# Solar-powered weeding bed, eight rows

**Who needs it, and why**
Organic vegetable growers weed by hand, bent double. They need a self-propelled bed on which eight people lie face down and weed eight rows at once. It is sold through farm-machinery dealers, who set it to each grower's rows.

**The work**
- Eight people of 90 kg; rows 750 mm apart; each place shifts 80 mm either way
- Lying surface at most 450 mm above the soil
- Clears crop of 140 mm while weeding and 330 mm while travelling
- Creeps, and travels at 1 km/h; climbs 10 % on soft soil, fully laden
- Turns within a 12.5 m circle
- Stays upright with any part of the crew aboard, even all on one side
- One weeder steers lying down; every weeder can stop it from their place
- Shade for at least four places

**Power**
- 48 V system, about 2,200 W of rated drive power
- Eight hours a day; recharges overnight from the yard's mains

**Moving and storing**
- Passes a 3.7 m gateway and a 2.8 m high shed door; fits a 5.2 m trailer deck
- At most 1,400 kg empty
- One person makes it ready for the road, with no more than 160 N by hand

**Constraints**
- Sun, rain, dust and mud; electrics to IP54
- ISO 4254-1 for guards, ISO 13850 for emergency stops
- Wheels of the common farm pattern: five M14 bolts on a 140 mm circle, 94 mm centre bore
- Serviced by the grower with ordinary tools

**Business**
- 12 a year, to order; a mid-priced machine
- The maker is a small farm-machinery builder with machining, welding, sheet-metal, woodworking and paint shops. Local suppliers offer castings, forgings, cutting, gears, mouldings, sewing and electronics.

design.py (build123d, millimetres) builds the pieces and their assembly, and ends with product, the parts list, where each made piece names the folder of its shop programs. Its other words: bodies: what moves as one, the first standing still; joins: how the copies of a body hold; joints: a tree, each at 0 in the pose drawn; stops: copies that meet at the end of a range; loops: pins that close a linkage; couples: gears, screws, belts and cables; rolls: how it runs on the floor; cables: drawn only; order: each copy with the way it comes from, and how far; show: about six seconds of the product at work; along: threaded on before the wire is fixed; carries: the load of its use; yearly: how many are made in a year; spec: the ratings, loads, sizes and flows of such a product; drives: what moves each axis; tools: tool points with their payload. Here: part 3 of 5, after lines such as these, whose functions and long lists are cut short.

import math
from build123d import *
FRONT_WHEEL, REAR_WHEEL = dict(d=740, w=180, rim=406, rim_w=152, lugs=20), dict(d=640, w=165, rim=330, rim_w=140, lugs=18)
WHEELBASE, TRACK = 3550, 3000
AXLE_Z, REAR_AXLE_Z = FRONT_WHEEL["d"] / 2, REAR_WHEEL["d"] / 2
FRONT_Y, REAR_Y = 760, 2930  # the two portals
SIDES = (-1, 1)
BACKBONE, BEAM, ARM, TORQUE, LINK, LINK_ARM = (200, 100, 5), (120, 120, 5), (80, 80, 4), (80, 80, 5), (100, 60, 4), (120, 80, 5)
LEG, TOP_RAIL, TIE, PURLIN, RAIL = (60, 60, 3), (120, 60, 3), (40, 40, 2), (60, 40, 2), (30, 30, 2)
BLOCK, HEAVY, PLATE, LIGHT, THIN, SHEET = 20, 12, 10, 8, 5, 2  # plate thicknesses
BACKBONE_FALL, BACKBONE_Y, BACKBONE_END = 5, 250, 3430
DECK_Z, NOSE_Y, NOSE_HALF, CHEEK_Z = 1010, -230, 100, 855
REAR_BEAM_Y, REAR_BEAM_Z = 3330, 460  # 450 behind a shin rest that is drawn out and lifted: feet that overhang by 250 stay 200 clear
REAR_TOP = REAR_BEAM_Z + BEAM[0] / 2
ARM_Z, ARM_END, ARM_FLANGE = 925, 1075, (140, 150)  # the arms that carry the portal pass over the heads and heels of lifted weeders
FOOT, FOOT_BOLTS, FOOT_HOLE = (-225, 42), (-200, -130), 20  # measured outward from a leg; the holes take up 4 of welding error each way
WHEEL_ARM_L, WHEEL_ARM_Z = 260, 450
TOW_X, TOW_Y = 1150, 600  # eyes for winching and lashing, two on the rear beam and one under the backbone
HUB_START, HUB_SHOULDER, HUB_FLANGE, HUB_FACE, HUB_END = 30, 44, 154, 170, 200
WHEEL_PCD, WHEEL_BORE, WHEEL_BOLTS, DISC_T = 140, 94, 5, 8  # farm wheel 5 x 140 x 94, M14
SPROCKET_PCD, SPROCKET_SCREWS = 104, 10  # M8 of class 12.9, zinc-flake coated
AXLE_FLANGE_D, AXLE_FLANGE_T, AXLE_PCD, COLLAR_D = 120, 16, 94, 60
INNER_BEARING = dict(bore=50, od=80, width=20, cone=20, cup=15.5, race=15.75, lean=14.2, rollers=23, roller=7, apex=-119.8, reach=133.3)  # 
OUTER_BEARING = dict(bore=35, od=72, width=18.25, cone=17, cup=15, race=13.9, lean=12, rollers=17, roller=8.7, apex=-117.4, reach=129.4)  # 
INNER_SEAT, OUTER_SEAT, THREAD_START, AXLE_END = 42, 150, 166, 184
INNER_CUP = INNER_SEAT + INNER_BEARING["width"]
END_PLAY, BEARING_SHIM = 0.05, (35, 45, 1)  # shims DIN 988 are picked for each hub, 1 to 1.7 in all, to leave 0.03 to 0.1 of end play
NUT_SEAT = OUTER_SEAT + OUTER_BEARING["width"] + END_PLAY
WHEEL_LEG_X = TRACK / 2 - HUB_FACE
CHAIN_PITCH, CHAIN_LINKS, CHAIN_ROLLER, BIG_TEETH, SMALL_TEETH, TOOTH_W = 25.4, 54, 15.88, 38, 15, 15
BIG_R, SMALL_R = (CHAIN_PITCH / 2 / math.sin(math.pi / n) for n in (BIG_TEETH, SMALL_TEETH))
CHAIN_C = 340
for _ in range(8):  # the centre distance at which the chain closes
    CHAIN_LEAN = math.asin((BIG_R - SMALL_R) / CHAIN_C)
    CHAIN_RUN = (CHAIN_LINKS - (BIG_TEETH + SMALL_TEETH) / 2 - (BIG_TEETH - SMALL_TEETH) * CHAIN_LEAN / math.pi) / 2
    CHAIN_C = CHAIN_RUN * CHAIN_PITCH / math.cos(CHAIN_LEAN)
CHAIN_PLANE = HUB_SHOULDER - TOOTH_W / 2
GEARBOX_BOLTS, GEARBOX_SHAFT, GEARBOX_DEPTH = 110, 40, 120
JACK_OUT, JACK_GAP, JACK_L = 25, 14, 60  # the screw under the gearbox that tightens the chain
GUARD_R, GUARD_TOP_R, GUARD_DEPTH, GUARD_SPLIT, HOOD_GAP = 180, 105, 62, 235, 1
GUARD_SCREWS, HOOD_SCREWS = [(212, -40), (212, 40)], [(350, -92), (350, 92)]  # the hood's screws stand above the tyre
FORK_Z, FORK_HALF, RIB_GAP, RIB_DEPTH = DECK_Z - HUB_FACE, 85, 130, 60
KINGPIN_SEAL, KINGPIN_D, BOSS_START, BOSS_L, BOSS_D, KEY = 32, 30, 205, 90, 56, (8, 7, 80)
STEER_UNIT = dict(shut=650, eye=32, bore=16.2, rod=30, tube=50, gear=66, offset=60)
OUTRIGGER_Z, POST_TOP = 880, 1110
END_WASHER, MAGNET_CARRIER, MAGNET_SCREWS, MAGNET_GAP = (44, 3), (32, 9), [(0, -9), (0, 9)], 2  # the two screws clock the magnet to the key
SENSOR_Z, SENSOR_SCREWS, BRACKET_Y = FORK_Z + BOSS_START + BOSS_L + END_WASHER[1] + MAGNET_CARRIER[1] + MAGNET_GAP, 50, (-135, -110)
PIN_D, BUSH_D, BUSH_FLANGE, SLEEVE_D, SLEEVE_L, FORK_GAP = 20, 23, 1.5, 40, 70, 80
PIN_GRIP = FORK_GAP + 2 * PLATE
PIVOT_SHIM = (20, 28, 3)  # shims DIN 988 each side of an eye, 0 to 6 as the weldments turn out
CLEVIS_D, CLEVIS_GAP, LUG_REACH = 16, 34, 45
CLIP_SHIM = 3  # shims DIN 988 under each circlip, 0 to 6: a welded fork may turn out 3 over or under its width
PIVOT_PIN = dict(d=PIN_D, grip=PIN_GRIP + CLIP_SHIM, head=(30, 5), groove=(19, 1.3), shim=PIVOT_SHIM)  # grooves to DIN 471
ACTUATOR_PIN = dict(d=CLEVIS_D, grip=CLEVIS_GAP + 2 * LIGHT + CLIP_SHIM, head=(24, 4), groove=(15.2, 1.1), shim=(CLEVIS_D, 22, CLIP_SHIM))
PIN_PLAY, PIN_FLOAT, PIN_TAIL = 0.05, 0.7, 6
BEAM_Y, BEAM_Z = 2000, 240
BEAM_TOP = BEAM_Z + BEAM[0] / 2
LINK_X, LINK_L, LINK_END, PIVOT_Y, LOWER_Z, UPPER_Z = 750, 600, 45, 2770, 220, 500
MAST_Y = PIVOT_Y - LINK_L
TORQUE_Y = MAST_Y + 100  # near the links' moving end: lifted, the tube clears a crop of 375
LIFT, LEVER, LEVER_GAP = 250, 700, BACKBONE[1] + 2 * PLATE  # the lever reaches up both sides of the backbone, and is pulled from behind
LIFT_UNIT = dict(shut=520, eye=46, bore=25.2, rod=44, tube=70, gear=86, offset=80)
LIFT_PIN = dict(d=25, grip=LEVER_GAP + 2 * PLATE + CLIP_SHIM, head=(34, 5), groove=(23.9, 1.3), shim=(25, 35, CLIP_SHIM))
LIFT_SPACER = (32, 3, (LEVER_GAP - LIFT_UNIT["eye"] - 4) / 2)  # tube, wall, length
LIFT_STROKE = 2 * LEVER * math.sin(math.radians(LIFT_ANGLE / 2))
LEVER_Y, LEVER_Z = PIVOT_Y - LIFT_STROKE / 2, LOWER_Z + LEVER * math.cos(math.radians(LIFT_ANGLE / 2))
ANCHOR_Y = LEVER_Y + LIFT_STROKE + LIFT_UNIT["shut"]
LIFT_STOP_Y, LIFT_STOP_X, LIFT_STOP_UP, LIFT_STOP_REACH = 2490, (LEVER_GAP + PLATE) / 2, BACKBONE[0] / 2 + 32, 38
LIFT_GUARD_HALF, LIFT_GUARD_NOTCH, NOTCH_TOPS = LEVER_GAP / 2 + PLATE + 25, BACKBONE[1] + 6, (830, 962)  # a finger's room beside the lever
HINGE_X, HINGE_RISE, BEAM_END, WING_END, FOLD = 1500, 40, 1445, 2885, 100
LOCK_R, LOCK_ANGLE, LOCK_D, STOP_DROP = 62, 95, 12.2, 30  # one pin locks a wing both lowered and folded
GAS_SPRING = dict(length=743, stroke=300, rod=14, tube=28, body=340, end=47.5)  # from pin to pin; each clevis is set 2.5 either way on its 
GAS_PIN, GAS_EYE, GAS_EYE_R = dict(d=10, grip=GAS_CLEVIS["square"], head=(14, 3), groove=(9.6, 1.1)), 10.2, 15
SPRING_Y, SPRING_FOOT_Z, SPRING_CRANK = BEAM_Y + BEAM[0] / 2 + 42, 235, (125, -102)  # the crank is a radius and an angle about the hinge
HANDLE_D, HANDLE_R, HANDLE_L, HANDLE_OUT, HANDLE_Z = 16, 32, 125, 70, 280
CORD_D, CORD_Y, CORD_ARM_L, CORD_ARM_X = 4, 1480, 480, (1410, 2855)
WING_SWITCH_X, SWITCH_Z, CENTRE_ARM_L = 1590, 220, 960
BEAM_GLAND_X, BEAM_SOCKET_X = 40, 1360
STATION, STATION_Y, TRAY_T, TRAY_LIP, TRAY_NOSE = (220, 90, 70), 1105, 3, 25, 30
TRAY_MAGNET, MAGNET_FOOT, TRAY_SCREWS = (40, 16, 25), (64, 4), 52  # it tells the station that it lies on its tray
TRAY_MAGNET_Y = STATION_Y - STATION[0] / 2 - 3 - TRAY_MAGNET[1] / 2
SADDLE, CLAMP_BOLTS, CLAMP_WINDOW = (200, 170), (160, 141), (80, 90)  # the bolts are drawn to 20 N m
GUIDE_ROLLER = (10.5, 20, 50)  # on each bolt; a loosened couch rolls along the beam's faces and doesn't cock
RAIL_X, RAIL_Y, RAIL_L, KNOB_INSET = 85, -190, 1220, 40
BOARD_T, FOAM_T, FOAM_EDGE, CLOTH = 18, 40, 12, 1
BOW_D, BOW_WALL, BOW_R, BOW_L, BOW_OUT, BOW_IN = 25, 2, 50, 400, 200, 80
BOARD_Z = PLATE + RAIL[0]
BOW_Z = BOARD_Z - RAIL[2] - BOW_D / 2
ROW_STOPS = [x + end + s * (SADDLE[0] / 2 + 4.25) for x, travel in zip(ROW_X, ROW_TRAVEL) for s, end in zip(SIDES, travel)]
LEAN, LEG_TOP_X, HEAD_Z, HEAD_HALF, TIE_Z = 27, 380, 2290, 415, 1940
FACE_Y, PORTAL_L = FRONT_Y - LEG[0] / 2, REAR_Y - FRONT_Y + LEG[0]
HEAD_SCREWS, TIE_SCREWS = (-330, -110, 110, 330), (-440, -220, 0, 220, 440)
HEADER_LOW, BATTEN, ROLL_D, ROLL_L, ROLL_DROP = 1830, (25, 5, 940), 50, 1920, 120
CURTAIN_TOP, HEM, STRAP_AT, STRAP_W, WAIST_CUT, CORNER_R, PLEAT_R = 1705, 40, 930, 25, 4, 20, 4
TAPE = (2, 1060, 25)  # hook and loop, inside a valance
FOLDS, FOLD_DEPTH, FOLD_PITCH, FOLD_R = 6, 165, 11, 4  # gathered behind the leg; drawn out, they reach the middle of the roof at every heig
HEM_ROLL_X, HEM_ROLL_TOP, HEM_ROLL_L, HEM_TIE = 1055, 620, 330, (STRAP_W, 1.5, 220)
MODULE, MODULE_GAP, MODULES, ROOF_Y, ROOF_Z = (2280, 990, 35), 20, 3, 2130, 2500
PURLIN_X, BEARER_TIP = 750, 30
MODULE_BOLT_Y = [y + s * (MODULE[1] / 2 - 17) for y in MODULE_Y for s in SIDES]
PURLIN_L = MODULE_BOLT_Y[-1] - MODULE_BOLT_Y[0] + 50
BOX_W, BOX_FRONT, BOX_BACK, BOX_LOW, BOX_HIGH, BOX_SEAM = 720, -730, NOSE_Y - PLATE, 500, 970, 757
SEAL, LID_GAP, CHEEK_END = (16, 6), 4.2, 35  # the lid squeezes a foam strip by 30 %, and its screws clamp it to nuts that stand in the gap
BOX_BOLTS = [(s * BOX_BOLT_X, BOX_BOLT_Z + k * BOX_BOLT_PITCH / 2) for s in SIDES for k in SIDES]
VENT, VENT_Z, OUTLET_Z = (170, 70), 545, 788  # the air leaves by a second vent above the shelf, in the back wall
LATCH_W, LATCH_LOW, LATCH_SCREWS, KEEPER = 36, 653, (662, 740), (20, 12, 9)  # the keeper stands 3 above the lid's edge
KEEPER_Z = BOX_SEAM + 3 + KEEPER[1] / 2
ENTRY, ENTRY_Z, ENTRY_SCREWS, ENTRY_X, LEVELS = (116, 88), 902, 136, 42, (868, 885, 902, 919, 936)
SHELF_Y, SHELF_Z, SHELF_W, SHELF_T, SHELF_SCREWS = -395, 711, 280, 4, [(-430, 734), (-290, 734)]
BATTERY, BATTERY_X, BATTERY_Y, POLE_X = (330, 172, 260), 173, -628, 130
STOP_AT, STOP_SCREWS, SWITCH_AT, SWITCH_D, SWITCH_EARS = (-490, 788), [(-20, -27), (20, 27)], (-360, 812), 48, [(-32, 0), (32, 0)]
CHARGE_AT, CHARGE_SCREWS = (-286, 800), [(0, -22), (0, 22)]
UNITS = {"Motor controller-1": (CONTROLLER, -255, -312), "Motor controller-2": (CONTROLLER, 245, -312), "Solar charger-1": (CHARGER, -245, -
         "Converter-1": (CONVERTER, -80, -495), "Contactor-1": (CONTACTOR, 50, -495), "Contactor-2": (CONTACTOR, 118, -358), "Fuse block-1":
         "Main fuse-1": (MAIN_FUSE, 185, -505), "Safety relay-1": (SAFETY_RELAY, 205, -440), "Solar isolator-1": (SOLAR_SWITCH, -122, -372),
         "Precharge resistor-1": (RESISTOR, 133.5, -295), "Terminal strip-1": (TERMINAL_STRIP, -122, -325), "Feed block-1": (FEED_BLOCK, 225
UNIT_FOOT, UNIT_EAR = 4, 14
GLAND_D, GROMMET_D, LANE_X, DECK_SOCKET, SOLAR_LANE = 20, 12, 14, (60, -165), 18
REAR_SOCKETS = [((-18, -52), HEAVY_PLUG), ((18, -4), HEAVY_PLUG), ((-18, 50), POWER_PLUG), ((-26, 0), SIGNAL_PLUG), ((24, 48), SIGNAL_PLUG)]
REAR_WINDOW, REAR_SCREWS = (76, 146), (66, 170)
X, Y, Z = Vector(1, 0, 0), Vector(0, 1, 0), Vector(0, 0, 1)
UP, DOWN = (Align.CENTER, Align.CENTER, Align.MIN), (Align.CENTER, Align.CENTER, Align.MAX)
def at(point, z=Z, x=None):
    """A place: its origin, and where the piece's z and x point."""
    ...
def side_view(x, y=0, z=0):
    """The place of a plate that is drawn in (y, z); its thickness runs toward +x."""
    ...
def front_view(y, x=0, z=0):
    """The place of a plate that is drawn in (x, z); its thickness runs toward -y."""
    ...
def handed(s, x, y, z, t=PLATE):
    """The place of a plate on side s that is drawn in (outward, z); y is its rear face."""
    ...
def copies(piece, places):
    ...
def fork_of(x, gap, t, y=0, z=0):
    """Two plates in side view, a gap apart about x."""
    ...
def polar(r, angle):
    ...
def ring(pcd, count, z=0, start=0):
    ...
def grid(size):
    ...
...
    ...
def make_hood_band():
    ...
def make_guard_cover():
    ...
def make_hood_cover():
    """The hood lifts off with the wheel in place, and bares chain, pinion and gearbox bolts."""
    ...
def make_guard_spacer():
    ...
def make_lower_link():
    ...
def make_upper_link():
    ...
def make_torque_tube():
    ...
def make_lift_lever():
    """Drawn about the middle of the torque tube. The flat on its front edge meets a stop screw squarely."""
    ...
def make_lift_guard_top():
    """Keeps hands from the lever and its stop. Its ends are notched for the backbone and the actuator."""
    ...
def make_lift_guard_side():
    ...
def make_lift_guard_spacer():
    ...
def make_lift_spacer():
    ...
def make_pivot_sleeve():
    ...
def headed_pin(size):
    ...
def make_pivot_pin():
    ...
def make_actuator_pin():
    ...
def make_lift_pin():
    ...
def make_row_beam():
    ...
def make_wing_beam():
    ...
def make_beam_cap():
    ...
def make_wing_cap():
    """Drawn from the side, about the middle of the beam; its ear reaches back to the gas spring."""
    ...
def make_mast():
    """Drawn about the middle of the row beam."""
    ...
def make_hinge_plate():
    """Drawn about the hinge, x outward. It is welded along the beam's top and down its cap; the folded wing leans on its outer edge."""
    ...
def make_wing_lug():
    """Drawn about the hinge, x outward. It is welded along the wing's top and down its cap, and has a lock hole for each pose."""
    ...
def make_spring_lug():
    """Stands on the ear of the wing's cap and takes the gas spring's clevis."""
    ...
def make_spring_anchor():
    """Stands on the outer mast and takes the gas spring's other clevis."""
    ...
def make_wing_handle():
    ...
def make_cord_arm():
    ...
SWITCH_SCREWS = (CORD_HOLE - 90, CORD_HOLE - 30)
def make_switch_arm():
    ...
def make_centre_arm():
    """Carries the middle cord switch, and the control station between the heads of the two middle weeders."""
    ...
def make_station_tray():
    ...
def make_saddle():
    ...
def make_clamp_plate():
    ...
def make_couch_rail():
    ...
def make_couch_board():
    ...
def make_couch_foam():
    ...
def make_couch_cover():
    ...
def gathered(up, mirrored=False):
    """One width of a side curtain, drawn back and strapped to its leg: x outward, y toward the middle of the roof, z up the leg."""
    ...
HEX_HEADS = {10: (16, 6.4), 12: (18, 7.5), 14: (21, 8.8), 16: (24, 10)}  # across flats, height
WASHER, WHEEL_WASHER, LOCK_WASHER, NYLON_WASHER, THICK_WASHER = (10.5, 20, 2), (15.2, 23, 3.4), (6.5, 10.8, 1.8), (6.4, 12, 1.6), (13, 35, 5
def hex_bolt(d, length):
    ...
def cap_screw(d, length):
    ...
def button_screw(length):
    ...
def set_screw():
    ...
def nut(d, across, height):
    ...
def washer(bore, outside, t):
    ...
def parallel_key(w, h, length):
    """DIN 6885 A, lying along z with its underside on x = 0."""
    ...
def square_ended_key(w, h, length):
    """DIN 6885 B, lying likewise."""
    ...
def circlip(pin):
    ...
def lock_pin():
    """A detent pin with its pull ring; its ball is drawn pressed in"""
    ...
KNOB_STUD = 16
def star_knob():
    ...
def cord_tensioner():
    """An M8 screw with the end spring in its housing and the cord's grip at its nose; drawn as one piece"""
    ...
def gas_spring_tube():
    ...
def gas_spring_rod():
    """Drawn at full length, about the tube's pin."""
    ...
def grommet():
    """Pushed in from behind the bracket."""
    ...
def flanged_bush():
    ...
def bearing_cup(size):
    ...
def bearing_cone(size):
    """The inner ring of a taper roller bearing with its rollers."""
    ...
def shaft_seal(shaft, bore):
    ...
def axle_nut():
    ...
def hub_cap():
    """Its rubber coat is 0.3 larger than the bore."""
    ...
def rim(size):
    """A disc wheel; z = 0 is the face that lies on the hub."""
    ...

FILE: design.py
def tyre(size):
    """A lugged implement tyre."""
    r, top, half, bead = (size[key] / 2 for key in ("rim", "d", "w", "rim_w"))
    wall = [(r, bead), (r + 19, bead), (r + 50, half, 60), (top - 32, half, 14), (top - 22, 30)]
    inside = [(top - 36, 30), (top - 44, half - 11), (r + 52, half - 11), (r + 16, bead - 14), (r, bead - 14)]
    mirrored = lambda corners: [(c[0], -c[1], *c[2:]) for c in reversed(corners)]
    with BuildPart() as lug:
        with Locations(at((top - 20, 0, 42), X, (0, 0.62, 0.78))):
            Box(160, 26, 70)
        add(turned([(top - 34, half - 16), (top - 8, half - 4), (top, 34), (top, 1), (top - 28, 1)]), mode=Mode.INTERSECT)
    with BuildPart() as body:
        add(turned(wall + mirrored(wall) + mirrored(inside) + inside))
        add([Rot(0, 0, 180 * k / size["lugs"]) * side for k, side in enumerate((lug.part, mirror(lug.part, Plane.XY, mode=Mode.PRIVATE)) * size["lugs"])])
    return body.part


def chain_pins():
    """The pins of the chain, clockwise from the top of the chain wheel."""
    lean, wrap = math.degrees(CHAIN_LEAN), SMALL_TEETH * (0.5 - CHAIN_LEAN / math.pi)
    big, small = (lambda a: Vector(*polar(BIG_R, a))), (lambda a: Vector(*polar(SMALL_R, a)) + X * CHAIN_C)
    return [big(90 - lean) + Vector(*polar(k * CHAIN_PITCH, -lean)) if k < CHAIN_RUN
            else small(90 - lean - (k - CHAIN_RUN) * 360 / SMALL_TEETH) if k < CHAIN_RUN + wrap
            else small(lean - 90) - Vector(*polar((k - CHAIN_RUN - wrap) * CHAIN_PITCH, lean)) if k < 2 * CHAIN_RUN + wrap
            else big(lean - 90 - (k - 2 * CHAIN_RUN - wrap) * 360 / BIG_TEETH) for k in range(CHAIN_LINKS)]


def chain():
    """Closed by a connecting link; drawn as one piece"""
    pins = chain_pins()
    links = [at((p + q) / 2, Z, q - p) for p, q in zip(pins, pins[1:] + pins[:1])]
    with BuildPart() as loop:
        for first, z, t, height in ((0, 8.5, 4.2, 21), (1, 12.7, 3.1, 19)):
            with BuildSketch(Plane.XY.offset(z), Plane.XY.offset(-z - t)):
                with Locations(*links[first::2]):
                    SlotCenterToCenter(CHAIN_PITCH, height)
            extrude(amount=t)
        with Locations(*pins):
            Cylinder(CHAIN_ROLLER / 2, 17)
    return loop.part


PINION_HUB, PINION_L, PINION_KEY, SET_SCREW_L = 92, 40, (12, 8, 40), 16
PINION_KEY_FLOOR, PINION_KEY_Z, SET_SCREW_Z = GEARBOX_SHAFT / 2 - 5, (TOOTH_W - PINION_L) / 2, -PINION_L / 2


def pinion():
    with BuildPart() as sprocket:
        extrude(toothed(SMALL_TEETH, SMALL_R + 5.5), amount=TOOTH_W / 2, both=True)
        with Locations((0, 0, TOOTH_W / 2)):
            Cylinder(PINION_HUB / 2, PINION_L, align=DOWN)
        Hole(GEARBOX_SHAFT / 2)
        Box(GEARBOX_SHAFT / 2 + 3.3, PINION_KEY[0], 2 * PINION_L, align=(Align.MIN, Align.CENTER, Align.CENTER), mode=Mode.SUBTRACT)
        with Locations(at((0, 0, SET_SCREW_Z), X)):
            Cylinder(4, PINION_HUB, align=UP, mode=Mode.SUBTRACT)
    return sprocket.part


GEARBOX, MOTOR_D, MOTOR_L, BRAKE_L = (150, 115), 110, 190, 85  # width and height over the shaft
MOTOR_AT = at((GEARBOX[1], 0, -GEARBOX_DEPTH / 2 - 4), X, -Z)  # its x points inboard
MOTOR_INLETS = [(MOTOR_D / 2 + 22, s * 18, 84) for s in SIDES]


def gearbox():
    """x up, z along the output shaft from the mounting face."""
    with BuildPart() as case:
        with BuildSketch():
            with Locations(((GEARBOX[1] - 10 - GEARBOX[0] / 2) / 2, 0)):
                RectangleRounded(GEARBOX[1] - 10 + GEARBOX[0] / 2, GEARBOX[0], 18)
        extrude(amount=-GEARBOX_DEPTH)
        fillet(case.edges().group_by(Axis.Z)[0], 8)
        with Locations(MOTOR_AT):
            Cylinder(MOTOR_D / 2 + 2, 20, align=DOWN)
        Hole(GEARBOX_SHAFT / 2 + 0.05, GEARBOX_DEPTH - 20)
        with GridLocations(GEARBOX_BOLTS, GEARBOX_BOLTS, 2, 2):
            Hole(5, 22)
    return case.part


def gearbox_shaft():
    """About the middle of the pinion's teeth."""
    with BuildPart() as shaft:
        with Locations((0, 0, TOOTH_W / 2)):
            Cylinder(GEARBOX_SHAFT / 2, HUB_SHOULDER + HEAVY + GEARBOX_DEPTH - 20.1, align=DOWN)
        with Locations((PINION_KEY_FLOOR, 0, PINION_KEY_Z)):
            add(parallel_key(*PINION_KEY[:2], PINION_KEY[2] + PINION_KEY[0]), mode=Mode.SUBTRACT)
    return shaft.part


def wheel_motor():
    with BuildPart() as motor:
        Cylinder(MOTOR_D / 2 - 5, MOTOR_L, align=UP)
        with PolarLocations(MOTOR_D / 2 - 6, 16):
            Box(6, 4, MOTOR_L, align=(Align.MIN, Align.CENTER, Align.MIN))  # cooling ribs
        with Locations((0, 0, 0), (0, 0, MOTOR_L - 14)):
            Cylinder(MOTOR_D / 2 + 2, 14, align=UP)
        with Locations((MOTOR_D / 2 + 14, 0, MOTOR_INLETS[0][2] + 16)):
            Box(48, 70, 66, align=UP)  # terminal box
        with Locations(*MOTOR_INLETS):
            Cylinder(11, 16, align=UP)
    return motor.part


def motor_brake():
    """The spring brake with its hand release, which latches open, and the encoder's hood on top; the lever is drawn fixed"""
    r = MOTOR_D / 2 - 3
    with BuildPart() as brake:
        add(turned([(0, 0), (r, 0), (r, 50, 4), (36, 50), (36, BRAKE_L, 10), (0, BRAKE_L)]))
        with BuildSketch(Plane.XY.offset(18)):
            Circle(r + 7)
            Circle(r + 3, mode=Mode.SUBTRACT)
            split(bisect_by=Plane.YZ.offset(-8))
        extrude(amount=14)  # yoke
        with Locations(at((0, 0, 25), Y)):
            Cylinder(5, 2 * r + 20)
        with Locations(at((r + 5, 0, 25), X)):
            add(turned([(0, 0), (4, 0), (4, 60), (9, 60), (9, 110, 6), (0, 110)]))
    return brake.part


GEAR_L, INLET_L = 55, 12


def actuator_inlet(size):
    return 6 - size["offset"], 0, size["eye"] / 2 + 4 - INLET_L


def actuator_housing(size):
    """The rear pin lies along y at the origin, the rod runs out along z."""
    r, start, top = size["tube"] / 2, size["eye"] / 2 + 4, size["shut"] - size["rod"] / 2 - 10
    with BuildPart() as housing:
        with BuildSketch(Plane.XY.offset(start)):
            with Locations((-size["offset"] / 2, 0)):
                SlotCenterToCenter(size["offset"], size["gear"])
        extrude(amount=GEAR_L)
        with Locations((-size["offset"], 0, start + GEAR_L)):
            Cylinder(size["gear"] / 2 - 5, 115, align=UP)  # motor
        fillet(housing.edges().group_by(Axis.Z)[0] + housing.edges().group_by(Axis.Z)[-1], 3)
        add(turned([(0, start + GEAR_L), (r, start + GEAR_L), (r, top - 14), (r + 1.5, top - 14), (r + 1.5, top), (0, top)]))
        Box(size["eye"], size["eye"], start, align=UP)
        with Locations(at((0, 0, 0), Y)):
            Cylinder(size["eye"] / 2, size["eye"])
            Hole(size["bore"] / 2)
        with Locations(actuator_inlet(size)):
            Cylinder(8, INLET_L, align=UP)
        with Locations((0, 0, top)):
            Hole(size["rod"] / 2 + 0.1, top - start - GEAR_L)
    return housing.part


def actuator_rod(size):
    r, start = size["rod"] / 2, size["eye"] / 2 + 4 + GEAR_L
    with BuildPart() as rod:
        add(turned([(0, start), (r, start), (r, size["shut"] + r - 2), (r - 2, size["shut"] + r), (0, size["shut"] + r)]))
        with Locations(at((0, 0, size["shut"]), Y)):
            Hole(size["bore"] / 2)
    return rod.part


# ---------------------------------------------------------------- bought: roof, straps and electrics

GLASS_Z, GLASS_T, FRAME_T, JUNCTION, JUNCTION_X = 29.5, 4, 2, (60, 110, 22), -280


def module_frame():
    with BuildPart() as frame:
        Box(*MODULE, align=UP)
        Box(MODULE[0] - 60, MODULE[1] - 60, MODULE[2], align=UP, mode=Mode.SUBTRACT)
        with Locations((0, 0, FRAME_T)):
            Box(MODULE[0] - 2 * FRAME_T, MODULE[1] - 2 * FRAME_T, GLASS_Z + GLASS_T - FRAME_T, align=UP, mode=Mode.SUBTRACT)
            Box(MODULE[0] - 22, MODULE[1] - 22, MODULE[2], align=UP, mode=Mode.SUBTRACT)
            with GridLocations(2 * PURLIN_X, MODULE_BOLT_Y[1] - MODULE_BOLT_Y[0], 2, 2):
                Hole(4.5, FRAME_T)
    return frame.part


def module_laminate():
    """Glass, cells and back sheet, with the junction box underneath."""
    with BuildPart() as laminate:
        with Locations((0, 0, GLASS_Z)):
            Box(MODULE[0] - 2 * FRAME_T, MODULE[1] - 2 * FRAME_T, GLASS_T, align=UP)
            with Locations((JUNCTION_X, 0)):
                Box(*JUNCTION, align=DOWN)
    return laminate.part


def reflector(w, h, t):
    with BuildPart() as body:
        with BuildSketch():
            RectangleRounded(w, h, 6)
        extrude(amount=t)
    return body.part


def curtain_strap():
    """Drawn like the curtain that it gathers."""
    upper, lower = ((gathered(up) & Pos(0, 0, STRAP_AT) * Box(600, 600, STRAP_W)).bounding_box() for up in (1, -1))
    left, right, front, back = lower.min.X - 3, upper.max.X, lower.min.Y, upper.max.Y + 3
    folds = (CURTAIN_OUT - FOLD_DEPTH - 3, LEG[0] / 2 + 2 + FOLDS * FOLD_PITCH, 4)
    inside = outline((left, front, 4), (right, front, 20), (right, back, 4), (right - 10, back, 4), folds, (left, 4 - LEG[0] / 2, 4))
    with BuildPart() as strap:
        with BuildSketch(Plane.XY.offset(STRAP_AT - STRAP_W / 2)):
            offset(inside, amount=2)
            add(inside, mode=Mode.SUBTRACT)
        extrude(amount=STRAP_W)
        with Locations((-LEG[0], front - 2, STRAP_AT)):
            Box(45, 8, STRAP_W + 6, align=(Align.CENTER, Align.MAX, Align.CENTER))  # buckle
    return strap.part


def screen_tie():
    """Sewn to both faces of the screen and closed round its roll; x runs down the cloth, y away from the header."""
    r, sewn = SCREEN["bends"][1][1] + CLOTH, 40
    fork, centre = Vector(sewn + 20, CLOTH), Vector(ROLL_DROP, r)
    reach = centre - X * CLOTH - fork
    touch = fork + reach.normalized().rotate(Axis.Z, math.degrees(math.asin(r / reach.length))) * math.sqrt(reach.length ** 2 - r ** 2)
    with BuildSketch() as roll:
        add(outline((sewn, 0), (ROLL_DROP, 0), (ROLL_DROP, r), (touch.X, touch.Y), (fork.X, fork.Y), (sewn, CLOTH)))
        with Locations(centre - X * CLOTH / 2):
            SlotCenterToCenter(CLOTH, 2 * r)
    with BuildPart() as tie:
        with BuildSketch():
            add(roll.sketch)
            offset(amount=1.5)
            add(roll.sketch, mode=Mode.SUBTRACT)
            Rectangle(2 * sewn + 2, 2 * r, mode=Mode.SUBTRACT)
        extrude(amount=STRAP_W / 2, both=True)
    return tie.part


def webbing(size):
    with BuildPart() as length:
        Box(*size, align=(Align.CENTER, Align.MIN, Align.MAX))
    return length.part


def lid_seal():
    """One strip all round the box, under the lid's edge."""
    (w, t), up = SEAL, Vector(LID_WAY.Y, -LID_WAY.X)
    back, front = (Vector(BOX_BACK, BOX_HIGH) + LID_WAY * d for d in (6, 6 + w))
    low = lambda y, more=0: (y, BOX_SEAM + 3 + more + (y - BOX_FRONT) * (BOX_HIGH - CHEEK_END - BOX_SEAM) / (BOX_BACK - BOX_FRONT))
    flat = lambda *points: [(p.X, p.Y) for p in points]
    with BuildPart() as seal:
        with BuildSketch(Plane.YZ):
            add(outline(*flat(back, front, front + up * t, back + up * t)))
            with Locations(low(BOX_FRONT)):
                Rectangle(t, w, align=(Align.MAX, Align.MIN))
        extrude(amount=WALL_X + t, both=True)
        with BuildSketch(Plane.YZ.offset(WALL_X), Plane.YZ.offset(-WALL_X - t)):
            add(outline(low(BOX_FRONT), low(back.X), *flat(back, front), low(front.X, w), low(BOX_FRONT, w)))
        extrude(amount=t)
    return seal.part


FITTING_T = 8  # of the vent and the entry plate


def vent():
    with BuildPart() as grille:
        with BuildSketch():
            RectangleRounded(*VENT, 8)
            with GridLocations(1, 11, 1, 4):
                SlotOverall(VENT[0] - 56, 6, mode=Mode.SUBTRACT)
            with GridLocations(VENT[0] - 24, 1, 2, 1):
                Circle(2.75, mode=Mode.SUBTRACT)
        extrude(amount=FITTING_T)
    return grille.part


def entry_plate():
    with BuildPart() as plate:
        with BuildSketch():
            RectangleRounded(ENTRY_SCREWS + 20, ENTRY[1] + 6, 10)
            with Locations(*[(s * ENTRY_X, z - ENTRY_Z) for s in SIDES for z in LEVELS if s < 0 or z != LEVELS[-1]], (0, 0)):
                Circle(7, mode=Mode.SUBTRACT)
            with GridLocations(ENTRY_SCREWS, 1, 2, 1):
                Circle(2.75, mode=Mode.SUBTRACT)
        extrude(amount=FITTING_T)
    return plate.part


LATCH_T = 2


def lid_latch():
    """A toggle latch, from the front and about its keeper; its lever and bail are drawn shut and fixed"""
    low, (first, second), top = LATCH_LOW - KEEPER_Z, (z - KEEPER_Z for z in LATCH_SCREWS), KEEPER[1] / 2
    with BuildPart() as latch:
        with BuildSketch():
            add(outline(*both_halves([(LATCH_W / 2 - 3, low, 8), (LATCH_W / 2 - 3, second + 8, 4)])))
        extrude(amount=LATCH_T)
        with BuildSketch(Plane.YZ):
            add(outline((first + 10, LATCH_T), (second - 10, LATCH_T), (second - 10, 16, 6), (first + 40, 16, 20), (first + 10, 8, 3)))
        extrude(amount=LATCH_W / 2 - 3, both=True)  # lever
        with BuildSketch(Plane.XY.offset(9)):
            add(outline(*both_halves([(LATCH_W / 2, second - 24, 3), (LATCH_W / 2, top + 4, 6)])))
            add(outline(*both_halves([(LATCH_W / 2 - 4, second - 10), (LATCH_W / 2 - 4, top, 2)])), mode=Mode.SUBTRACT)
        extrude(amount=4)  # bail
        with Locations((0, first), (0, second)):
            Hole(2.6)
    return latch.part


def latch_keeper():
    with BuildPart() as keeper:
        Box(*KEEPER, align=UP)
        fillet(keeper.edges().group_by(Axis.Z)[-1].sort_by(Axis.Y)[0], 5)
    return keeper.part


POST_H = 8  # of every terminal


def battery():
    with BuildPart() as block:
        Box(*BATTERY, align=UP)
        fillet(block.edges().filter_by(Axis.Z), 10)
        with Locations(*[(s * POLE_X, 0, BATTERY[2]) for s in SIDES]):
            Cylinder(11, POST_H, align=UP)
    return block.part


def unit(size):
    """A housed unit with two ears and a row of terminals; levers, fuses and terminal covers are left out"""
    with BuildPart() as case:
        Box(size[0] - 2 * UNIT_EAR, size[1], size[2], align=UP)
        fillet(case.edges().group_by(Axis.Z)[-1], 3)
        Box(size[0], size[1], UNIT_FOOT, align=UP)
        with Locations(*unit_screws(size)):
            Hole(2.25)
        with Locations(*[(x, 0, size[2]) for x in terminals(size)]):
            Box(12, 14, POST_H, align=UP)
    return case.part


SWITCH_DEPTH, SWITCH_POLES, SWITCH_NECK, SWITCH_STEM = 40, 14, 5, (12, 16)

def main_switch():
    """Behind the wall, with its neck and knob through it."""
    with BuildPart() as body:
        with Locations((0, 0, -SHEET)):
            Cylinder(26, SWITCH_DEPTH - SHEET - POST_H, align=DOWN)
            Box(78, 16, 12, align=DOWN)
            Cylinder(SWITCH_D / 2, SHEET + SWITCH_NECK, align=UP)
            with Locations(*SWITCH_EARS):
                Hole(2, 12)
        with Locations(*[(s * SWITCH_POLES, 0, -SWITCH_DEPTH) for s in SIDES]):
            Cylinder(7, POST_H, align=UP)
        with Locations((0, 0, SWITCH_NECK)):
            Hole(SWITCH_STEM[0] / 2 + 0.05, SWITCH_STEM[1])
        with Locations((0, 0, SWITCH_NECK - SWITCH_STEM[1] - 1)):
            Cylinder(SWITCH_STEM[0] / 2 + 2.1, 4.1, align=UP, mode=Mode.SUBTRACT)
    return body.part


def switch_knob():
    with BuildPart() as knob:
        Cylinder(SWITCH_D / 2 - 1, 12, align=UP)
        Box(SWITCH_D - 5, 12, 28, align=UP)
        fillet(knob.edges().group_by(Axis.Z)[-1], 3)
        Cylinder(SWITCH_STEM[0] / 2, SWITCH_STEM[1], align=DOWN)
        with Locations((0, 0, -SWITCH_STEM[1])):
            Cylinder(SWITCH_STEM[0] / 2 + 2, 3, align=UP)  # collar
    return knob.part


STOP_BOX, STOP_TRAVEL = (68, 53), 4


def stop_box():
    with BuildPart() as box:
        with BuildSketch():
            RectangleRounded(STOP_BOX[0], STOP_BOX[0], 5)
        extrude(amount=STOP_BOX[1])
        fillet(box.edges().group_by(Axis.Z)[-1], 2)
        with Locations((0, 0, STOP_BOX[1])):
            add(washer(18.1, 29, 11))  # collar
        with Locations(*STOP_SCREWS):
            Cylinder(2, 10, align=UP, mode=Mode.SUBTRACT)
    return box.part


def stop_button():
    return turned([(0, STOP_TRAVEL), (9, STOP_TRAVEL), (9, 20), (20, 20), (20, 39, 9), (0, 39)])


def charging_socket():
    with BuildPart() as socket:
        with BuildSketch():
            RectangleRounded(44, 60, 6)
        extrude(amount=14)
        add(turned([(0, 14), (18, 14), (18, 38), (21, 38), (21, 44, 3), (0, 44)]))
        with Locations(*CHARGE_SCREWS):
            Cylinder(2, 10, align=UP, mode=Mode.SUBTRACT)
    return socket.part


STATION_STOP = (78, 0, STATION[2])


def control_station():
    """A pendant on a coiled lead. A coded switch in its nose is closed by the tray's magnet: there it holds the speed that is set.
    Lifted off or dropped, it opens both stop channels unless its enabling bar is held."""
    with BuildPart() as box:
        with BuildSketch():
            RectangleRounded(*STATION[:2], 8)
        extrude(amount=STATION[2])
        fillet(box.edges().group_by(Axis.Z)[-1], 4)
        with Locations((-75, 0, STATION[2])):
            add(turned([(0, 0), (22, 0), (8, 22), (5, 22), (5, 45), (13, 52), (13, 78, 10), (0, 78)]))  # steering
        with Locations((-20, 20, STATION[2])):
            Cylinder(13, 18, align=UP)  # speed
        with Locations((-20, -20, STATION[2])):
            Box(16, 26, 8, align=UP)  # lift, while it is held
        with Locations((25, 20, STATION[2])):
            Cylinder(14, 10, align=UP)  # reset and start
        with Locations((25, -20, STATION[2])):
            Cylinder(14, 8, align=UP)
            Box(26, 8, 20, align=UP)  # forward, off, reverse
        with Locations(STATION_STOP):
            add(washer(18.1, 29, 11))
        with Locations(at((0, STATION[1] / 2, 46), Y, X)):
            Box(70, 18, 8, align=UP)  # enabling bar
    return box.part


def tray_magnet():
    with BuildPart() as magnet:
        Box(*TRAY_MAGNET, align=UP)
        fillet(magnet.edges().group_by(Axis.Z)[-1], 2)
        Box(MAGNET_FOOT[0], TRAY_MAGNET[1], MAGNET_FOOT[1], align=UP)
        with GridLocations(TRAY_SCREWS, 1, 2, 1):
            Hole(2.25)
    return magnet.part


CORD_EYES, CORD_INLET_Z = 62, CORD_HOLE - 126


def cord_switch(*sides):
    """Drawn on top of its arm, with a sprung plunger to each of those sides and a cable entry for each lead; the plungers are drawn fixed"""
    with BuildPart() as switch:
        with Locations((0, 0, CORD_HOLE - 45)):
            Box(48, 60, 130, align=(Align.MIN, Align.CENTER, Align.CENTER))
        fillet(switch.edges().filter_by(Axis.X), 4)
        with Locations(*[at((CORD_RISE, 0, CORD_HOLE), -Y * s) for s in sides]):
            Cylinder(9, CORD_EYES, align=UP)
        with Locations(*[(CORD_RISE, y, CORD_INLET_Z) for y in ((-18, 0, 18) if len(sides) > 1 else (0,))]):
            Cylinder(7.5, 16, align=UP)
        with Locations(*[at((0, 0, z), X) for z in SWITCH_SCREWS]):
            Cylinder(3, 14, align=UP, mode=Mode.SUBTRACT)
    return switch.part


def angle_sensor():
    with BuildPart() as sensor:
        Cylinder(18, 14, align=UP)
        with BuildSketch(Plane.XY.offset(6)):
            SlotCenterToCenter(SENSOR_SCREWS, 14)
        extrude(amount=8)
        with GridLocations(SENSOR_SCREWS, 1, 2, 1):
            Hole(2)
    return sensor.part


MAGNET_SEAT = MAGNET_CARRIER[1] - 5


def magnet_carrier():
    """The sensor's magnet is potted in it, its poles square to the screws; the notch marks north, and points ahead when the wheel does."""
    with BuildPart() as carrier:
        Cylinder(MAGNET_CARRIER[0] / 2, MAGNET_CARRIER[1], align=UP)
        with Locations(*[(*p, MAGNET_CARRIER[1]) for p in MAGNET_SCREWS]):
            CounterBoreHole(2.65, 4.75, MAGNET_CARRIER[1] - MAGNET_SEAT)
        with Locations((-MAGNET_CARRIER[0] / 2, 0)):
            Hole(1.5)
    return carrier.part


# ---------------------------------------------------------------- assembly

def under(z):
    """The place of a screw that is driven upward."""
    return at((0, 0, z), -Z, X)


def on_forks(forks, pin):
    """The places of the pins, their shims and their circlips on the forks whose middles are given."""
    half = (pin["grip"] - (CLIP_SHIM if "shim" in pin else 0)) / 2
    return [[fork * p for fork in forks] for p in (Pos(0, 0, half), under(-half), under(half - pin["grip"] - PIN_FLOAT))]


INNER_BEARINGS, OUTER_BEARINGS = [hub * under(INNER_CUP) for hub in HUBS], [hub * Pos(0, 0, OUTER_SEAT) for hub in HUBS]
WHEEL_BOLT_SEATS = [hub * p for hub in HUBS for p in ring(WHEEL_PCD, WHEEL_BOLTS, HUB_FACE + (HEAVY if hub is KINGPIN else DISC_T))]
SWITCH_SCREW_SEATS = [switch * at((-RAIL[2], 0, z), -X) for switch in SWITCHES for z in SWITCH_SCREWS]
SWITCH_ARMS, CENTRE_ARM = [p * Pos(-RAIL[0] / 2, 0, 0) for p in SWITCHES[::2]], SWITCHES[1] * Pos(-TIE[0] / 2, 0, 0)
LOWER_LINKS, UPPER_LINKS = ([at((s * LINK_X, MAST_Y - LINK_END, z), Y, Z) for s in SIDES] for z in (LOWER_Z, UPPER_Z))
LINK_ARMS = [at((s * LINK_X, REAR_BEAM_Y - BEAM[0] / 2, REAR_BEAM_Z), -Y, Z) for s in SIDES]
FRONT_ARMS, REAR_ARMS = ([at((s * x, y, ARM_Z), X * s, Z) for s in SIDES] for x, y in ((FRONT_ARM_X, FRONT_Y), (REAR_ARM_X, REAR_Y)))
REAR_STAYS = [at((s * LINK_X, REAR_Y - LEG[0] / 2, ARM_Z), Y, Z) for s in SIDES]
WHEEL_ARMS = [at((s * (WHEEL_LEG_X - HEAVY - ARM[0] / 2), REAR_BEAM_Y + BEAM[0] / 2, WHEEL_ARM_Z), Y, Z) for s in SIDES]
JACKS = [p * at((-GEARBOX[0] / 2, 0, -JACK_OUT), -X, Z) for p in GEARBOXES]  # z down from the gearbox
GUARD_SEATS = [hub * Pos(*p, 0) for hub in DRIVEN_HUBS for p in (*GUARD_SCREWS, *HOOD_SCREWS)]
OUTRIGGER = at((OUTRIGGER_X, STEER_ANCHOR.Y, OUTRIGGER_Z), X, Z)
POST = Pos(POST_X, STEER_ANCHOR.Y, OUTRIGGER_Z + TORQUE[0] / 2)
BACKBONE_CAP = front_view(BACKBONE_END + PLATE, 0, backbone_z(BACKBONE_END))
SOCKET_PLATE = BACKBONE_CAP * Pos(0, 0, -THIN)
PORTAL_BOLT_SEATS = [foot * Pos(x, 0, 0) for foot in FEET for x in FOOT_BOLTS]
ASTRIDE = [Pos(0, 0, CLEVIS_GAP / 2), Pos(0, 0, -CLEVIS_GAP / 2 - LIGHT)]
WING_AXES = [hinge * at((0, -HINGE_RISE - BEAM[0] / 2, 0), X, Y) for hinge in HINGES]  # z along the wing, x up
STOP_PLACES = [axis * Pos(-STOP_DROP, 0, 0) for axis in WING_AXES]
LUG_OUT = 28
LIFT_STOPS = [at(LIFT_STOP_FACE + X * s * LIFT_STOP_X, ASTERN, X) for s in SIDES]  # the faces of the screws' heads
LIFT_GUARD_SEATS = [ON_BACKBONE * hole for hole in LIFT_GUARD_HOLES]
# Gas springs: the middles of their clevises, x along the spring
SPRING_ENDS = [[Vector(s * x, SPRING_Y, z) for x, z in (SPRING_FOOT, SPRING_TOP)] for s in SIDES]
SPRING_TUBES, SPRING_RODS = [at(a, Y, b - a) for a, b in SPRING_ENDS], [at(b, Y, b - a) for a, b in SPRING_ENDS]
SPRING_TRAVEL = GAS_SPRING["length"] - math.dist(SPRING_FOOT, SPRING_TOP)
PIVOT_PINS, ACTUATOR_PINS, LIFT_PINS = on_forks(PIVOTS, PIVOT_PIN), on_forks(CLEVISES[:2], ACTUATOR_PIN), on_forks(CLEVISES[2:], LIFT_PIN)
GAS_PINS = on_forks([p for pair in zip(SPRING_TUBES, SPRING_RODS) for p in pair], GAS_PIN)
TENSIONERS = [at((arm.position.X - s * RAIL[1] / 2, CORD_Y, BEAM_Z), -X * s, Z) for arm, s in zip(CORD_ARMS, sorted(SIDES * 2))]  # z toward the switch
CLAMP_SEATS = [couch * Pos(*p, -BEAM[0]) for couch in COUCHES for p in grid(CLAMP_BOLTS)]
LOCK_PINS = [at((hinge * Pos(*polar(LOCK_R, LOCK_ANGLE))).position - Y * PIN_GRIP / 2, -Y, X) for hinge in HINGES]
PURLINS = [at((s * PURLIN_X, ROOF_Y - PURLIN_L / 2, ROOF_Z - PURLIN[0] / 2), Y, Z) for s in SIDES]
MODULE_BOLTS = [Pos(s * PURLIN_X, y, ROOF_Z) for y in MODULE_BOLT_Y for s in SIDES]
ROLLERS_AT = [half * at(ROLL_AT, X, Z) for half in HALVES]
VALANCES = [half * Pos(0, y, 0) for half in HALVES for y in VALANCE_Y]
HEADER_NUTS = [half * front_view(FACE_Y, x, HEAD_Z) for half in HALVES for x in HEAD_SCREWS]
STATION_AT = at((0, STATION_Y, SWITCH_Z + TRAY_T), Z, Y)
TAPE_AT = on_leg(VALANCE_OUT - TAPE[0], CURTAIN_TOP - 5)
HEM_ROLLS = [half * Pos(s * HEM_ROLL_X, FRONT_Y + CURTAIN_FRONT, HEM_ROLL_TOP) for half in HALVES for s in SIDES]
ON_PLATE = [SOCKET_PLATE * Pos(*p, 0) * under(0) for p, _ in REAR_SOCKETS]
BEAM_GLANDS, BEAM_SOCKETS = ([at((s * x, BEAM_FRONT, BEAM_Z), -Y, X) for s in SIDES] for x in (BEAM_GLAND_X, BEAM_SOCKET_X))
HEAVY_SOCKETS, POWER_SOCKETS = [ON_BACKBONE * exit_of("solar"), *ON_PLATE[:2]], [ON_BACKBONE * exit_of("steering"), ON_PLATE[2]]
SIGNAL_SOCKETS = [*(ON_BACKBONE * exit_of(name) for name in ("station", "cord")), *ON_PLATE[3:], Pos(*DECK_SOCKET, DECK_Z + HEAVY), *BEAM_SOCKETS]
CHARGE_PLACE = side_view(WALL_X, *CHARGE_AT)
STOP_BOX_AT, SWITCH_PLACE = side_view(WALL_X, *STOP_AT), side_view(WALL_X, *SWITCH_AT)
BATTERIES, BATTERY_TOP = [Pos(s * BATTERY_X, BATTERY_Y, BOX_LOW + SHEET) for s in SIDES], BOX_LOW + SHEET + BATTERY[2]
BOX_BOLT_SEATS = [at((x, NOSE_Y, z), Y, X) for x, z in BOX_BOLTS]
ENTRY_PLATE, VENTS = at((0, BOX_BACK, ENTRY_Z), Y, -X), [front_view(BOX_FRONT, 0, VENT_Z), at((0, BOX_BACK, OUTLET_Z), Y, -X)]


def on_shelf(*names):
    return [Pos(*UNITS[name][1:], SHELF_Z) for name in names]


def through_walls(points, out):
    """Places on both side walls of the box, z pointing out."""
    return [at((s * (WALL_X + out), y, z), X * s) for s in SIDES for y, z in points]


if __name__ == "__main__":
    assembly = Compound(children=[
        ON_BACKBONE * make_backbone(),  # Backbone
        BACKBONE_CAP * make_backbone_cap(),  # Backbone cap
        SOCKET_PLATE * make_socket_plate(),  # Socket plate
        *copies(button_screw(16), [SOCKET_PLATE * Pos(*p, 0) * under(0) for p in grid(REAR_SCREWS)]),  # Socket plate screw
        at((HEAVY - WHEEL_LEG_X, REAR_BEAM_Y, REAR_BEAM_Z), X, Z) * make_rear_beam(),  # Rear beam
        *copies(make_gusset(), fork_of(0, BACKBONE[1], PLATE, REAR_BEAM_Y, REAR_BEAM_Z)),  # Gusset
        *copies(make_anchor_ear(), fork_of(0, LEVER_GAP, PLATE, ANCHOR_Y, LEVER_Z)),  # Anchor ear
        at(LIFT_STOP_FACE - SQUARE_UP * LIFT_STOP_UP - ASTERN * LIFT_STOP_REACH, -ASTERN, X) * make_lift_stop(),  # Lift stop
        *copies(hex_bolt(16, 60), [p * Pos(0, 0, -HEX_HEADS[16][1]) for p in LIFT_STOPS]),  # Lift stop screw
        *copies(nut(16, 24, 14.8), [p * Pos(0, 0, -LIFT_STOP_REACH) for p in LIFT_STOPS]),  # Lift stop nut
        *copies(make_tow_eye(), [*(side_view(s * TOW_X - HEAVY / 2, REAR_BEAM_Y, REAR_TOP) for s in SIDES), ON_BACKBONE * on_wall(TOW_Y, 0) * Rot(90, 0, 0)]),  # Tow eye
        *copies(make_link_arm(), LINK_ARMS),  # Link arm
        *copies(make_link_bracket(), [p for s in SIDES for p in fork_of(s * LINK_X, FORK_GAP, PLATE, PIVOT_Y, LOWER_Z)]),  # Link bracket
        *copies(make_wheel_leg(), [at((x, WHEELBASE, REAR_AXLE_Z), X, Z) for x in (-WHEEL_LEG_X, WHEEL_LEG_X - HEAVY)]),  # Wheel leg
        *copies(make_jack_lug(), [p * Pos(0, 0, JACK_GAP) for p in JACKS]),  # Jack lug
        *copies(make_wheel_arm(), WHEEL_ARMS),  # Wheel arm
        *copies(make_axle_rib(), [handed(s, WHEEL_LEG_X - HEAVY, WHEELBASE + y, WHEEL_ARM_Z - ARM[0] / 2) for s in SIDES for y in (-RIB_GAP / 2, RIB_GAP / 2 + PLATE)]),  # Axle rib
        *copies(make_rear_post(), [Pos(s * LINK_X, REAR_BEAM_Y, REAR_TOP) for s in SIDES]),  # Rear post
        *copies(make_rear_stay(), REAR_STAYS),  # Rear stay
        *copies(make_rear_arm(), REAR_ARMS),  # Rear arm
        *copies(make_foot_pad(), [foot * Pos(0, 0, -PLATE - HEAVY) for foot in FEET]),  # Foot pad
        *copies(make_front_arm(), FRONT_ARMS),  # Front arm
        *copies(make_arm_flange(), fork_of(0, BACKBONE[1], LIGHT, FRONT_Y, ARM_Z + LEG[0] / 2 + 8 - ARM_FLANGE[1] / 2)),  # Arm flange
        front_view(BACKBONE_Y, 0, DECK_Z) * make_nose_plate(),  # Nose plate
        *copies(make_nose_cheek(), fork_of(0, 2 * NOSE_HALF, LIGHT, 0, DECK_Z)),  # Nose cheek
        Pos(0, 0, CHEEK_Z - LIGHT) * make_nose_floor(),  # Nose floor
        Pos(0, 0, DECK_Z) * make_nose_deck(),  # Nose deck
        front_view(NOSE_Y, 0, DECK_Z) * make_box_carrier(),  # Box carrier
        ON_BACKBONE * on_wall(STEER_ANCHOR.Y, 1) * make_doubler(),  # Doubler
        OUTRIGGER * make_outrigger(),  # Outrigger
        POST * make_steering_post(),  # Steering post
        *copies(make_actuator_lug(), [CLEVISES[0] * p for p in ASTRIDE]),  # Actuator lug

        *copies(make_hub(), HUBS),  # Hub
        *copies(make_stub_axle(), WHEEL_HUBS),  # Stub axle
        KINGPIN * make_kingpin(),  # Kingpin
        *copies(hex_bolt(12, 30), [hub * p * under(0) for hub in HUBS for p in ring(AXLE_PCD, 4, -HEAVY - AXLE_FLANGE_T, 45)]),  # Axle bolt
        *copies(bearing_cup(INNER_BEARING), INNER_BEARINGS),  # Inner cup
        *copies(bearing_cone(INNER_BEARING), INNER_BEARINGS),  # Inner cone
        *copies(bearing_cup(OUTER_BEARING), OUTER_BEARINGS),  # Outer cup
        *copies(bearing_cone(OUTER_BEARING), [p * Pos(0, 0, END_PLAY) for p in OUTER_BEARINGS]),  # Outer cone
        *copies(make_bearing_spacer(), HUBS),  # Bearing spacer
        *copies(washer(*BEARING_SHIM), [hub * Pos(0, 0, SPACER_END) for hub in HUBS]),  # Bearing shim
        *copies(shaft_seal(COLLAR_D, INNER_BEARING["od"]), [hub * Pos(0, 0, HUB_START + 1) for hub in HUBS]),  # Hub seal
        *copies(axle_nut(), [hub * Pos(0, 0, NUT_SEAT) for hub in HUBS]),  # Axle nut
        *copies(hub_cap(), [hub * Pos(0, 0, HUB_END - 1) for hub in WHEEL_HUBS]),  # Hub cap
        WHEEL_HUBS[0] * Pos(0, 0, HUB_FACE) * rim(FRONT_WHEEL),  # Front rim
        *copies(rim(REAR_WHEEL), [hub * Pos(0, 0, HUB_FACE) for hub in DRIVEN_HUBS]),  # Rear rim
        side_view(0, 0, AXLE_Z) * tyre(FRONT_WHEEL),  # Front tyre
        *copies(tyre(REAR_WHEEL), [side_view(s * TRACK / 2, WHEELBASE, REAR_AXLE_Z) for s in SIDES]),  # Rear tyre
        *copies(washer(*WHEEL_WASHER), WHEEL_BOLT_SEATS),  # Wheel washer
        *copies(hex_bolt(14, 30), [p * Pos(0, 0, WHEEL_WASHER[2]) for p in WHEEL_BOLT_SEATS]),  # Wheel bolt

        *copies(gearbox(), GEARBOXES),  # Gearbox
        *copies(gearbox_shaft(), PINIONS),  # Gearbox shaft
        *copies(wheel_motor(), [p * MOTOR_AT for p in GEARBOXES]),  # Wheel motor
        *copies(motor_brake(), [p * MOTOR_AT * Pos(0, 0, MOTOR_L) for p in GEARBOXES]),  # Motor brake
        *copies(washer(*WASHER), [p * Pos(a, b, HEAVY) for p in GEARBOXES for a, b in grid((GEARBOX_BOLTS,) * 2)]),  # Gearbox washer
        *copies(hex_bolt(10, 30), [p * Pos(a, b, HEAVY + WASHER[2]) for p in GEARBOXES for a, b in grid((GEARBOX_BOLTS,) * 2)]),  # Gearbox bolt
        *copies(hex_bolt(12, JACK_L), [p * under(HEX_HEADS[12][1]) for p in JACKS]),  # Jack screw
        *copies(nut(12, 18, 6), [p * Pos(0, 0, JACK_GAP + HEAVY) for p in JACKS]),  # Jack nut
        *copies(square_ended_key(*PINION_KEY), [p * Pos(PINION_KEY_FLOOR, 0, PINION_KEY_Z) for p in PINIONS]),  # Pinion key
        *copies(pinion(), PINIONS),  # Pinion
        *copies(set_screw(), [p * at((PINION_KEY_FLOOR + PINION_KEY[1] + SET_SCREW_L, 0, SET_SCREW_Z), X) for p in PINIONS]),  # Set screw
        *copies(make_chain_wheel(), [hub * Pos(0, 0, HUB_SHOULDER - TOOTH_W) for hub in DRIVEN_HUBS]),  # Chain wheel
        *copies(cap_screw(8, 30), [hub * p * under(0) for hub in DRIVEN_HUBS for p in ring(SPROCKET_PCD, SPROCKET_SCREWS, HUB_SHOULDER - TOOTH_W)]),  # Chain wheel screw
        *copies(chain(), [hub * Pos(0, 0, CHAIN_PLANE) for hub in DRIVEN_HUBS]),  # Chain
        *copies(make_guard_band(), DRIVEN_HUBS),  # Guard band
        *copies(make_guard_cover(), [hub * Pos(0, 0, GUARD_DEPTH) for hub in DRIVEN_HUBS]),  # Guard cover
        *copies(make_hood_band(), DRIVEN_HUBS),  # Hood band
        *copies(make_hood_cover(), [hub * Pos(0, 0, GUARD_DEPTH) for hub in DRIVEN_HUBS]),  # Hood cover
        *copies(make_guard_spacer(), GUARD_SEATS),  # Guard spacer
        *copies(cap_screw(6, 75), [p * Pos(0, 0, GUARD_DEPTH + SHEET) for p in GUARD_SEATS]),  # Guard screw

        Pos(0, 0, FORK_Z - HEAVY) * make_fork_crown(),  # Fork crown
        side_view(HUB_FACE, 0, AXLE_Z) * make_fork_leg(),  # Fork leg
        *copies(make_fork_rib(), [front_view(y, HUB_FACE, FORK_Z - HEAVY) for y in (-RIB_GAP / 2, RIB_GAP / 2 + PLATE)]),  # Fork rib
        KINGPIN * under(HUB_END - 1) * shaft_seal(KINGPIN_SEAL, OUTER_BEARING["od"]),  # Kingpin seal
        *copies(parallel_key(*KEY), [KINGPIN * Rot(0, 0, turn) * Pos(KEY_FLOOR, 0, KEY_Z) for turn in (0, 180)]),  # Kingpin key
        KINGPIN * Pos(0, 0, BOSS_START) * make_steering_boss(),  # Steering boss
        *copies(make_steering_lever(), [ON_STEER_ARM * p for p in ASTRIDE]),  # Steering lever
        KINGPIN * Pos(0, 0, BOSS_END) * make_end_washer(),  # End washer
        KINGPIN * Pos(0, 0, BOSS_END + END_WASHER[1]) * magnet_carrier(),  # Magnet carrier
        *copies(cap_screw(5, 16), [KINGPIN * Pos(*p, BOSS_END + END_WASHER[1] + MAGNET_SEAT) for p in MAGNET_SCREWS]),  # Magnet screw
        Location() * make_sensor_bracket(),  # Sensor bracket
        at((0, BRACKET_Y[1], SENSOR_Z - 14), -Y) * grommet(),  # Grommet
        Pos(0, 0, SENSOR_Z) * angle_sensor(),  # Angle sensor
        *copies(cap_screw(4, 10), [Pos(s * SENSOR_SCREWS / 2, 0, SENSOR_Z + 14 + SENSOR_BRACKET["t"]) for s in SIDES]),  # Sensor screw
        *copies(button_screw(12), [Pos(s * 20, BRACKET_Y[0], DECK_Z + HEAVY + SENSOR_BRACKET["t"]) for s in SIDES]),  # Bracket screw
        STEER_ACTUATOR * actuator_housing(STEER_UNIT),  # Steering actuator
        STEER_ACTUATOR * Pos(0, 0, STEER_OUT) * actuator_rod(STEER_UNIT),  # Steering rod
        *copies(make_actuator_pin(), ACTUATOR_PINS[0]),  # Actuator pin
        *copies(washer(*ACTUATOR_PIN["shim"]), ACTUATOR_PINS[1]),  # Small clip shim
        *copies(circlip(ACTUATOR_PIN), ACTUATOR_PINS[2]),  # Small circlip

        *copies(make_lower_link(), LOWER_LINKS),  # Lower link
        *copies(make_upper_link(), UPPER_LINKS),  # Upper link
        at((LINK[1] / 2 - LINK_X, TORQUE_Y, LOWER_Z), X, Z) * make_torque_tube(),  # Torque tube

        *copies(make_lift_lever(), fork_of(0, LEVER_GAP, PLATE, TORQUE_Y, LOWER_Z)),  # Lift lever
        LIFT_ACTUATOR * actuator_housing(LIFT_UNIT),  # Lift actuator
        LIFT_ACTUATOR * Pos(0, 0, LIFT_STROKE) * actuator_rod(LIFT_UNIT),  # Lift rod
        *copies(make_lift_spacer(), [p * Pos(0, 0, z) for p in CLEVISES[2:] for z in (1 - LEVER_GAP / 2, LEVER_GAP / 2 - LIFT_SPACER[2] - 1)]),  # Lift spacer
        *copies(make_lift_pin(), LIFT_PINS[0]),  # Lift pin
        *copies(washer(*LIFT_PIN["shim"]), LIFT_PINS[1]),  # Large clip shim
        *copies(circlip(LIFT_PIN), LIFT_PINS[2]),  # Large circlip
        Location() * make_lift_guard_top(),  # Lift guard top
        *copies(make_lift_guard_side(), fork_of(0, 2 * LIFT_GUARD_HALF, SHEET)),  # Lift guard side
        *copies(make_lift_guard_spacer(), LIFT_GUARD_SEATS),  # Lift guard spacer
        *copies(cap_screw(6, 55), [p * Pos(0, 0, LIFT_GUARD_HALF + SHEET - BACKBONE[1] / 2) for p in LIFT_GUARD_SEATS]),  # Lift guard screw
        *copies(make_pivot_sleeve(), PIVOTS),  # Pivot sleeve
        *copies(flanged_bush(), [p * q for p in PIVOTS for q in (Pos(0, 0, SLEEVE_L / 2), under(-SLEEVE_L / 2))]),  # Bush
        *copies(washer(*PIVOT_SHIM), [p * q for p in PIVOTS for q in (under(FORK_GAP / 2), Pos(0, 0, -FORK_GAP / 2))]),  # Pivot shim
        *copies(make_pivot_pin(), PIVOT_PINS[0]),  # Pivot pin
        *copies(washer(*PIVOT_PIN["shim"]), PIVOT_PINS[1]),  # Clip shim
        *copies(circlip(PIVOT_PIN), PIVOT_PINS[2]),  # Circlip

        at((-BEAM_END, BEAM_Y, BEAM_Z), X, Z) * make_row_beam(),  # Row beam
        *copies(make_beam_cap(), [axis * Pos(0, 0, BEAM_END - HINGE_X) * Rot(0, 0, -90) for axis in WING_AXES]),  # Beam cap
        *copies(make_mast(), [p for s in SIDES for p in fork_of(s * LINK_X, FORK_GAP, PLATE, BEAM_Y, BEAM_Z)]),  # Mast
        *copies(make_hinge_plate(), [hinge * Pos(0, 0, z) for hinge in HINGES for z in (FORK_GAP / 2, -PIN_GRIP / 2)]),  # Hinge plate
        *copies(make_wing_beam(), [axis * Pos(0, 0, HEAVY) for axis in WING_AXES]),  # Wing beam
        *copies(make_wing_cap(), fork_of(0, 2 * HINGE_X, HEAVY, BEAM_Y, BEAM_Z)),  # Wing cap
        *copies(make_wing_lug(), [hinge * Pos(0, 0, z) for hinge in HINGES for z in (LUG_OUT - PLATE, -LUG_OUT)]),  # Wing lug
        *copies(hex_bolt(16, 60), [p * under(BEAM_END + PLATE + HEX_HEADS[16][1] - HINGE_X) for p in STOP_PLACES]),  # Wing stop
        *copies(nut(16, 24, 14.8), [p * under(0) for p in STOP_PLACES]),  # Wing stop nut
        *copies(lock_pin(), LOCK_PINS),  # Lock pin
        *copies(make_wing_handle(), [at((s * (WING_END + HANDLE_OUT), BEAM_Y, HANDLE_Z), Z, Y * s) for s in SIDES]),  # Wing handle
        *copies(make_spring_anchor(), [handed(s, SPRING_FOOT[0], SPRING_Y + LIGHT / 2, SPRING_FOOT[1], LIGHT) for s in SIDES]),  # Spring anchor
        *copies(make_spring_lug(), [handed(s, SPRING_TOP[0], SPRING_Y + LIGHT / 2, SPRING_TOP[1], LIGHT) for s in SIDES]),  # Spring lug
        *copies(headed_pin(GAS_PIN), GAS_PINS[0]),  # Gas spring pin
        *copies(circlip(GAS_PIN), GAS_PINS[2]),  # Gas spring circlip
        *copies(gas_spring_tube(), SPRING_TUBES),  # Gas spring tube
        *copies(gas_spring_rod(), [p * Pos(-GAS_SPRING["length"], 0, 0) for p in SPRING_RODS]),  # Gas spring rod
        *copies(make_cord_arm(), CORD_ARMS),  # Cord arm
        *copies(make_switch_arm(), SWITCH_ARMS),  # Switch arm
        CENTRE_ARM * make_centre_arm(),  # Centre arm
        Pos(0, TRAY_Y, SWITCH_Z) * make_station_tray(),  # Station tray
        Pos(0, TRAY_MAGNET_Y, SWITCH_Z + TRAY_T) * tray_magnet(),  # Tray magnet
        *copies(cap_screw(4, 8), [Pos(s * TRAY_SCREWS / 2, TRAY_MAGNET_Y, SWITCH_Z + TRAY_T + MAGNET_FOOT[1]) for s in SIDES]),  # Tray screw
        SWITCHES[0] * cord_switch(-1),  # Left cord switch
        SWITCHES[1] * cord_switch(*SIDES),  # Cord switch
        SWITCHES[2] * cord_switch(1),  # Right cord switch
        *copies(washer(*LOCK_WASHER), SWITCH_SCREW_SEATS),  # Lock washer
        *copies(cap_screw(6, 12), [p * Pos(0, 0, LOCK_WASHER[2]) for p in SWITCH_SCREW_SEATS]),  # Cord switch screw
        *copies(cord_tensioner(), TENSIONERS),  # Cord tensioner
        *copies(nut(8, 13, 6.8), [p * q for p in TENSIONERS for q in (Location(), under(-RAIL[1]))]),  # Tensioner nut
        *copies(cap_screw(5, 8), [Pos(x, BEAM_Y, 0) * under(BEAM_TOP - BEAM[0]) for x in ROW_STOPS]),  # Row stop

        *copies(make_saddle(), COUCHES),  # Saddle
        *copies(make_clamp_plate(), [couch * Pos(0, 0, -BEAM[0] - PLATE) for couch in COUCHES]),  # Clamp plate
        *copies(washer(*GUIDE_ROLLER), CLAMP_SEATS),  # Guide roller
        *copies(washer(*WASHER), [p * under(-PLATE) for p in CLAMP_SEATS]),  # Clamp washer
        *copies(hex_bolt(10, 140), [p * under(-PLATE - WASHER[2]) for p in CLAMP_SEATS]),  # Clamp bolt
        *copies(make_couch_rail(), [end * at((-RAIL_X, -RAIL_L / 2, BOARD_Z - RAIL[0] / 2), Y, Z) for end in ENDS]),  # Couch rail
        *copies(nut(8, 14, 6.5), [end * Pos(-RAIL_X, KNOB_INSET - RAIL_L / 2, 0) * under(PLATE) for end in ENDS]),  # Weld nut
        *copies(star_knob(), [end * Pos(-RAIL_X, KNOB_INSET - RAIL_L / 2, 0) * under(BOW_Z - BOW_D / 2 - KNOB_STUD) for end in ENDS]),  # Star knob
        *copies(make_couch_board(), [couch * Pos(0, 0, BOARD_Z) for couch in COUCHES]),  # Couch board
        *copies(make_couch_foam(), [couch * Pos(0, 0, BOARD_Z + BOARD_T) for couch in COUCHES]),  # Couch foam
        *copies(make_couch_cover(), [couch * Pos(0, 0, BOARD_Z) for couch in COUCHES]),  # Couch cover
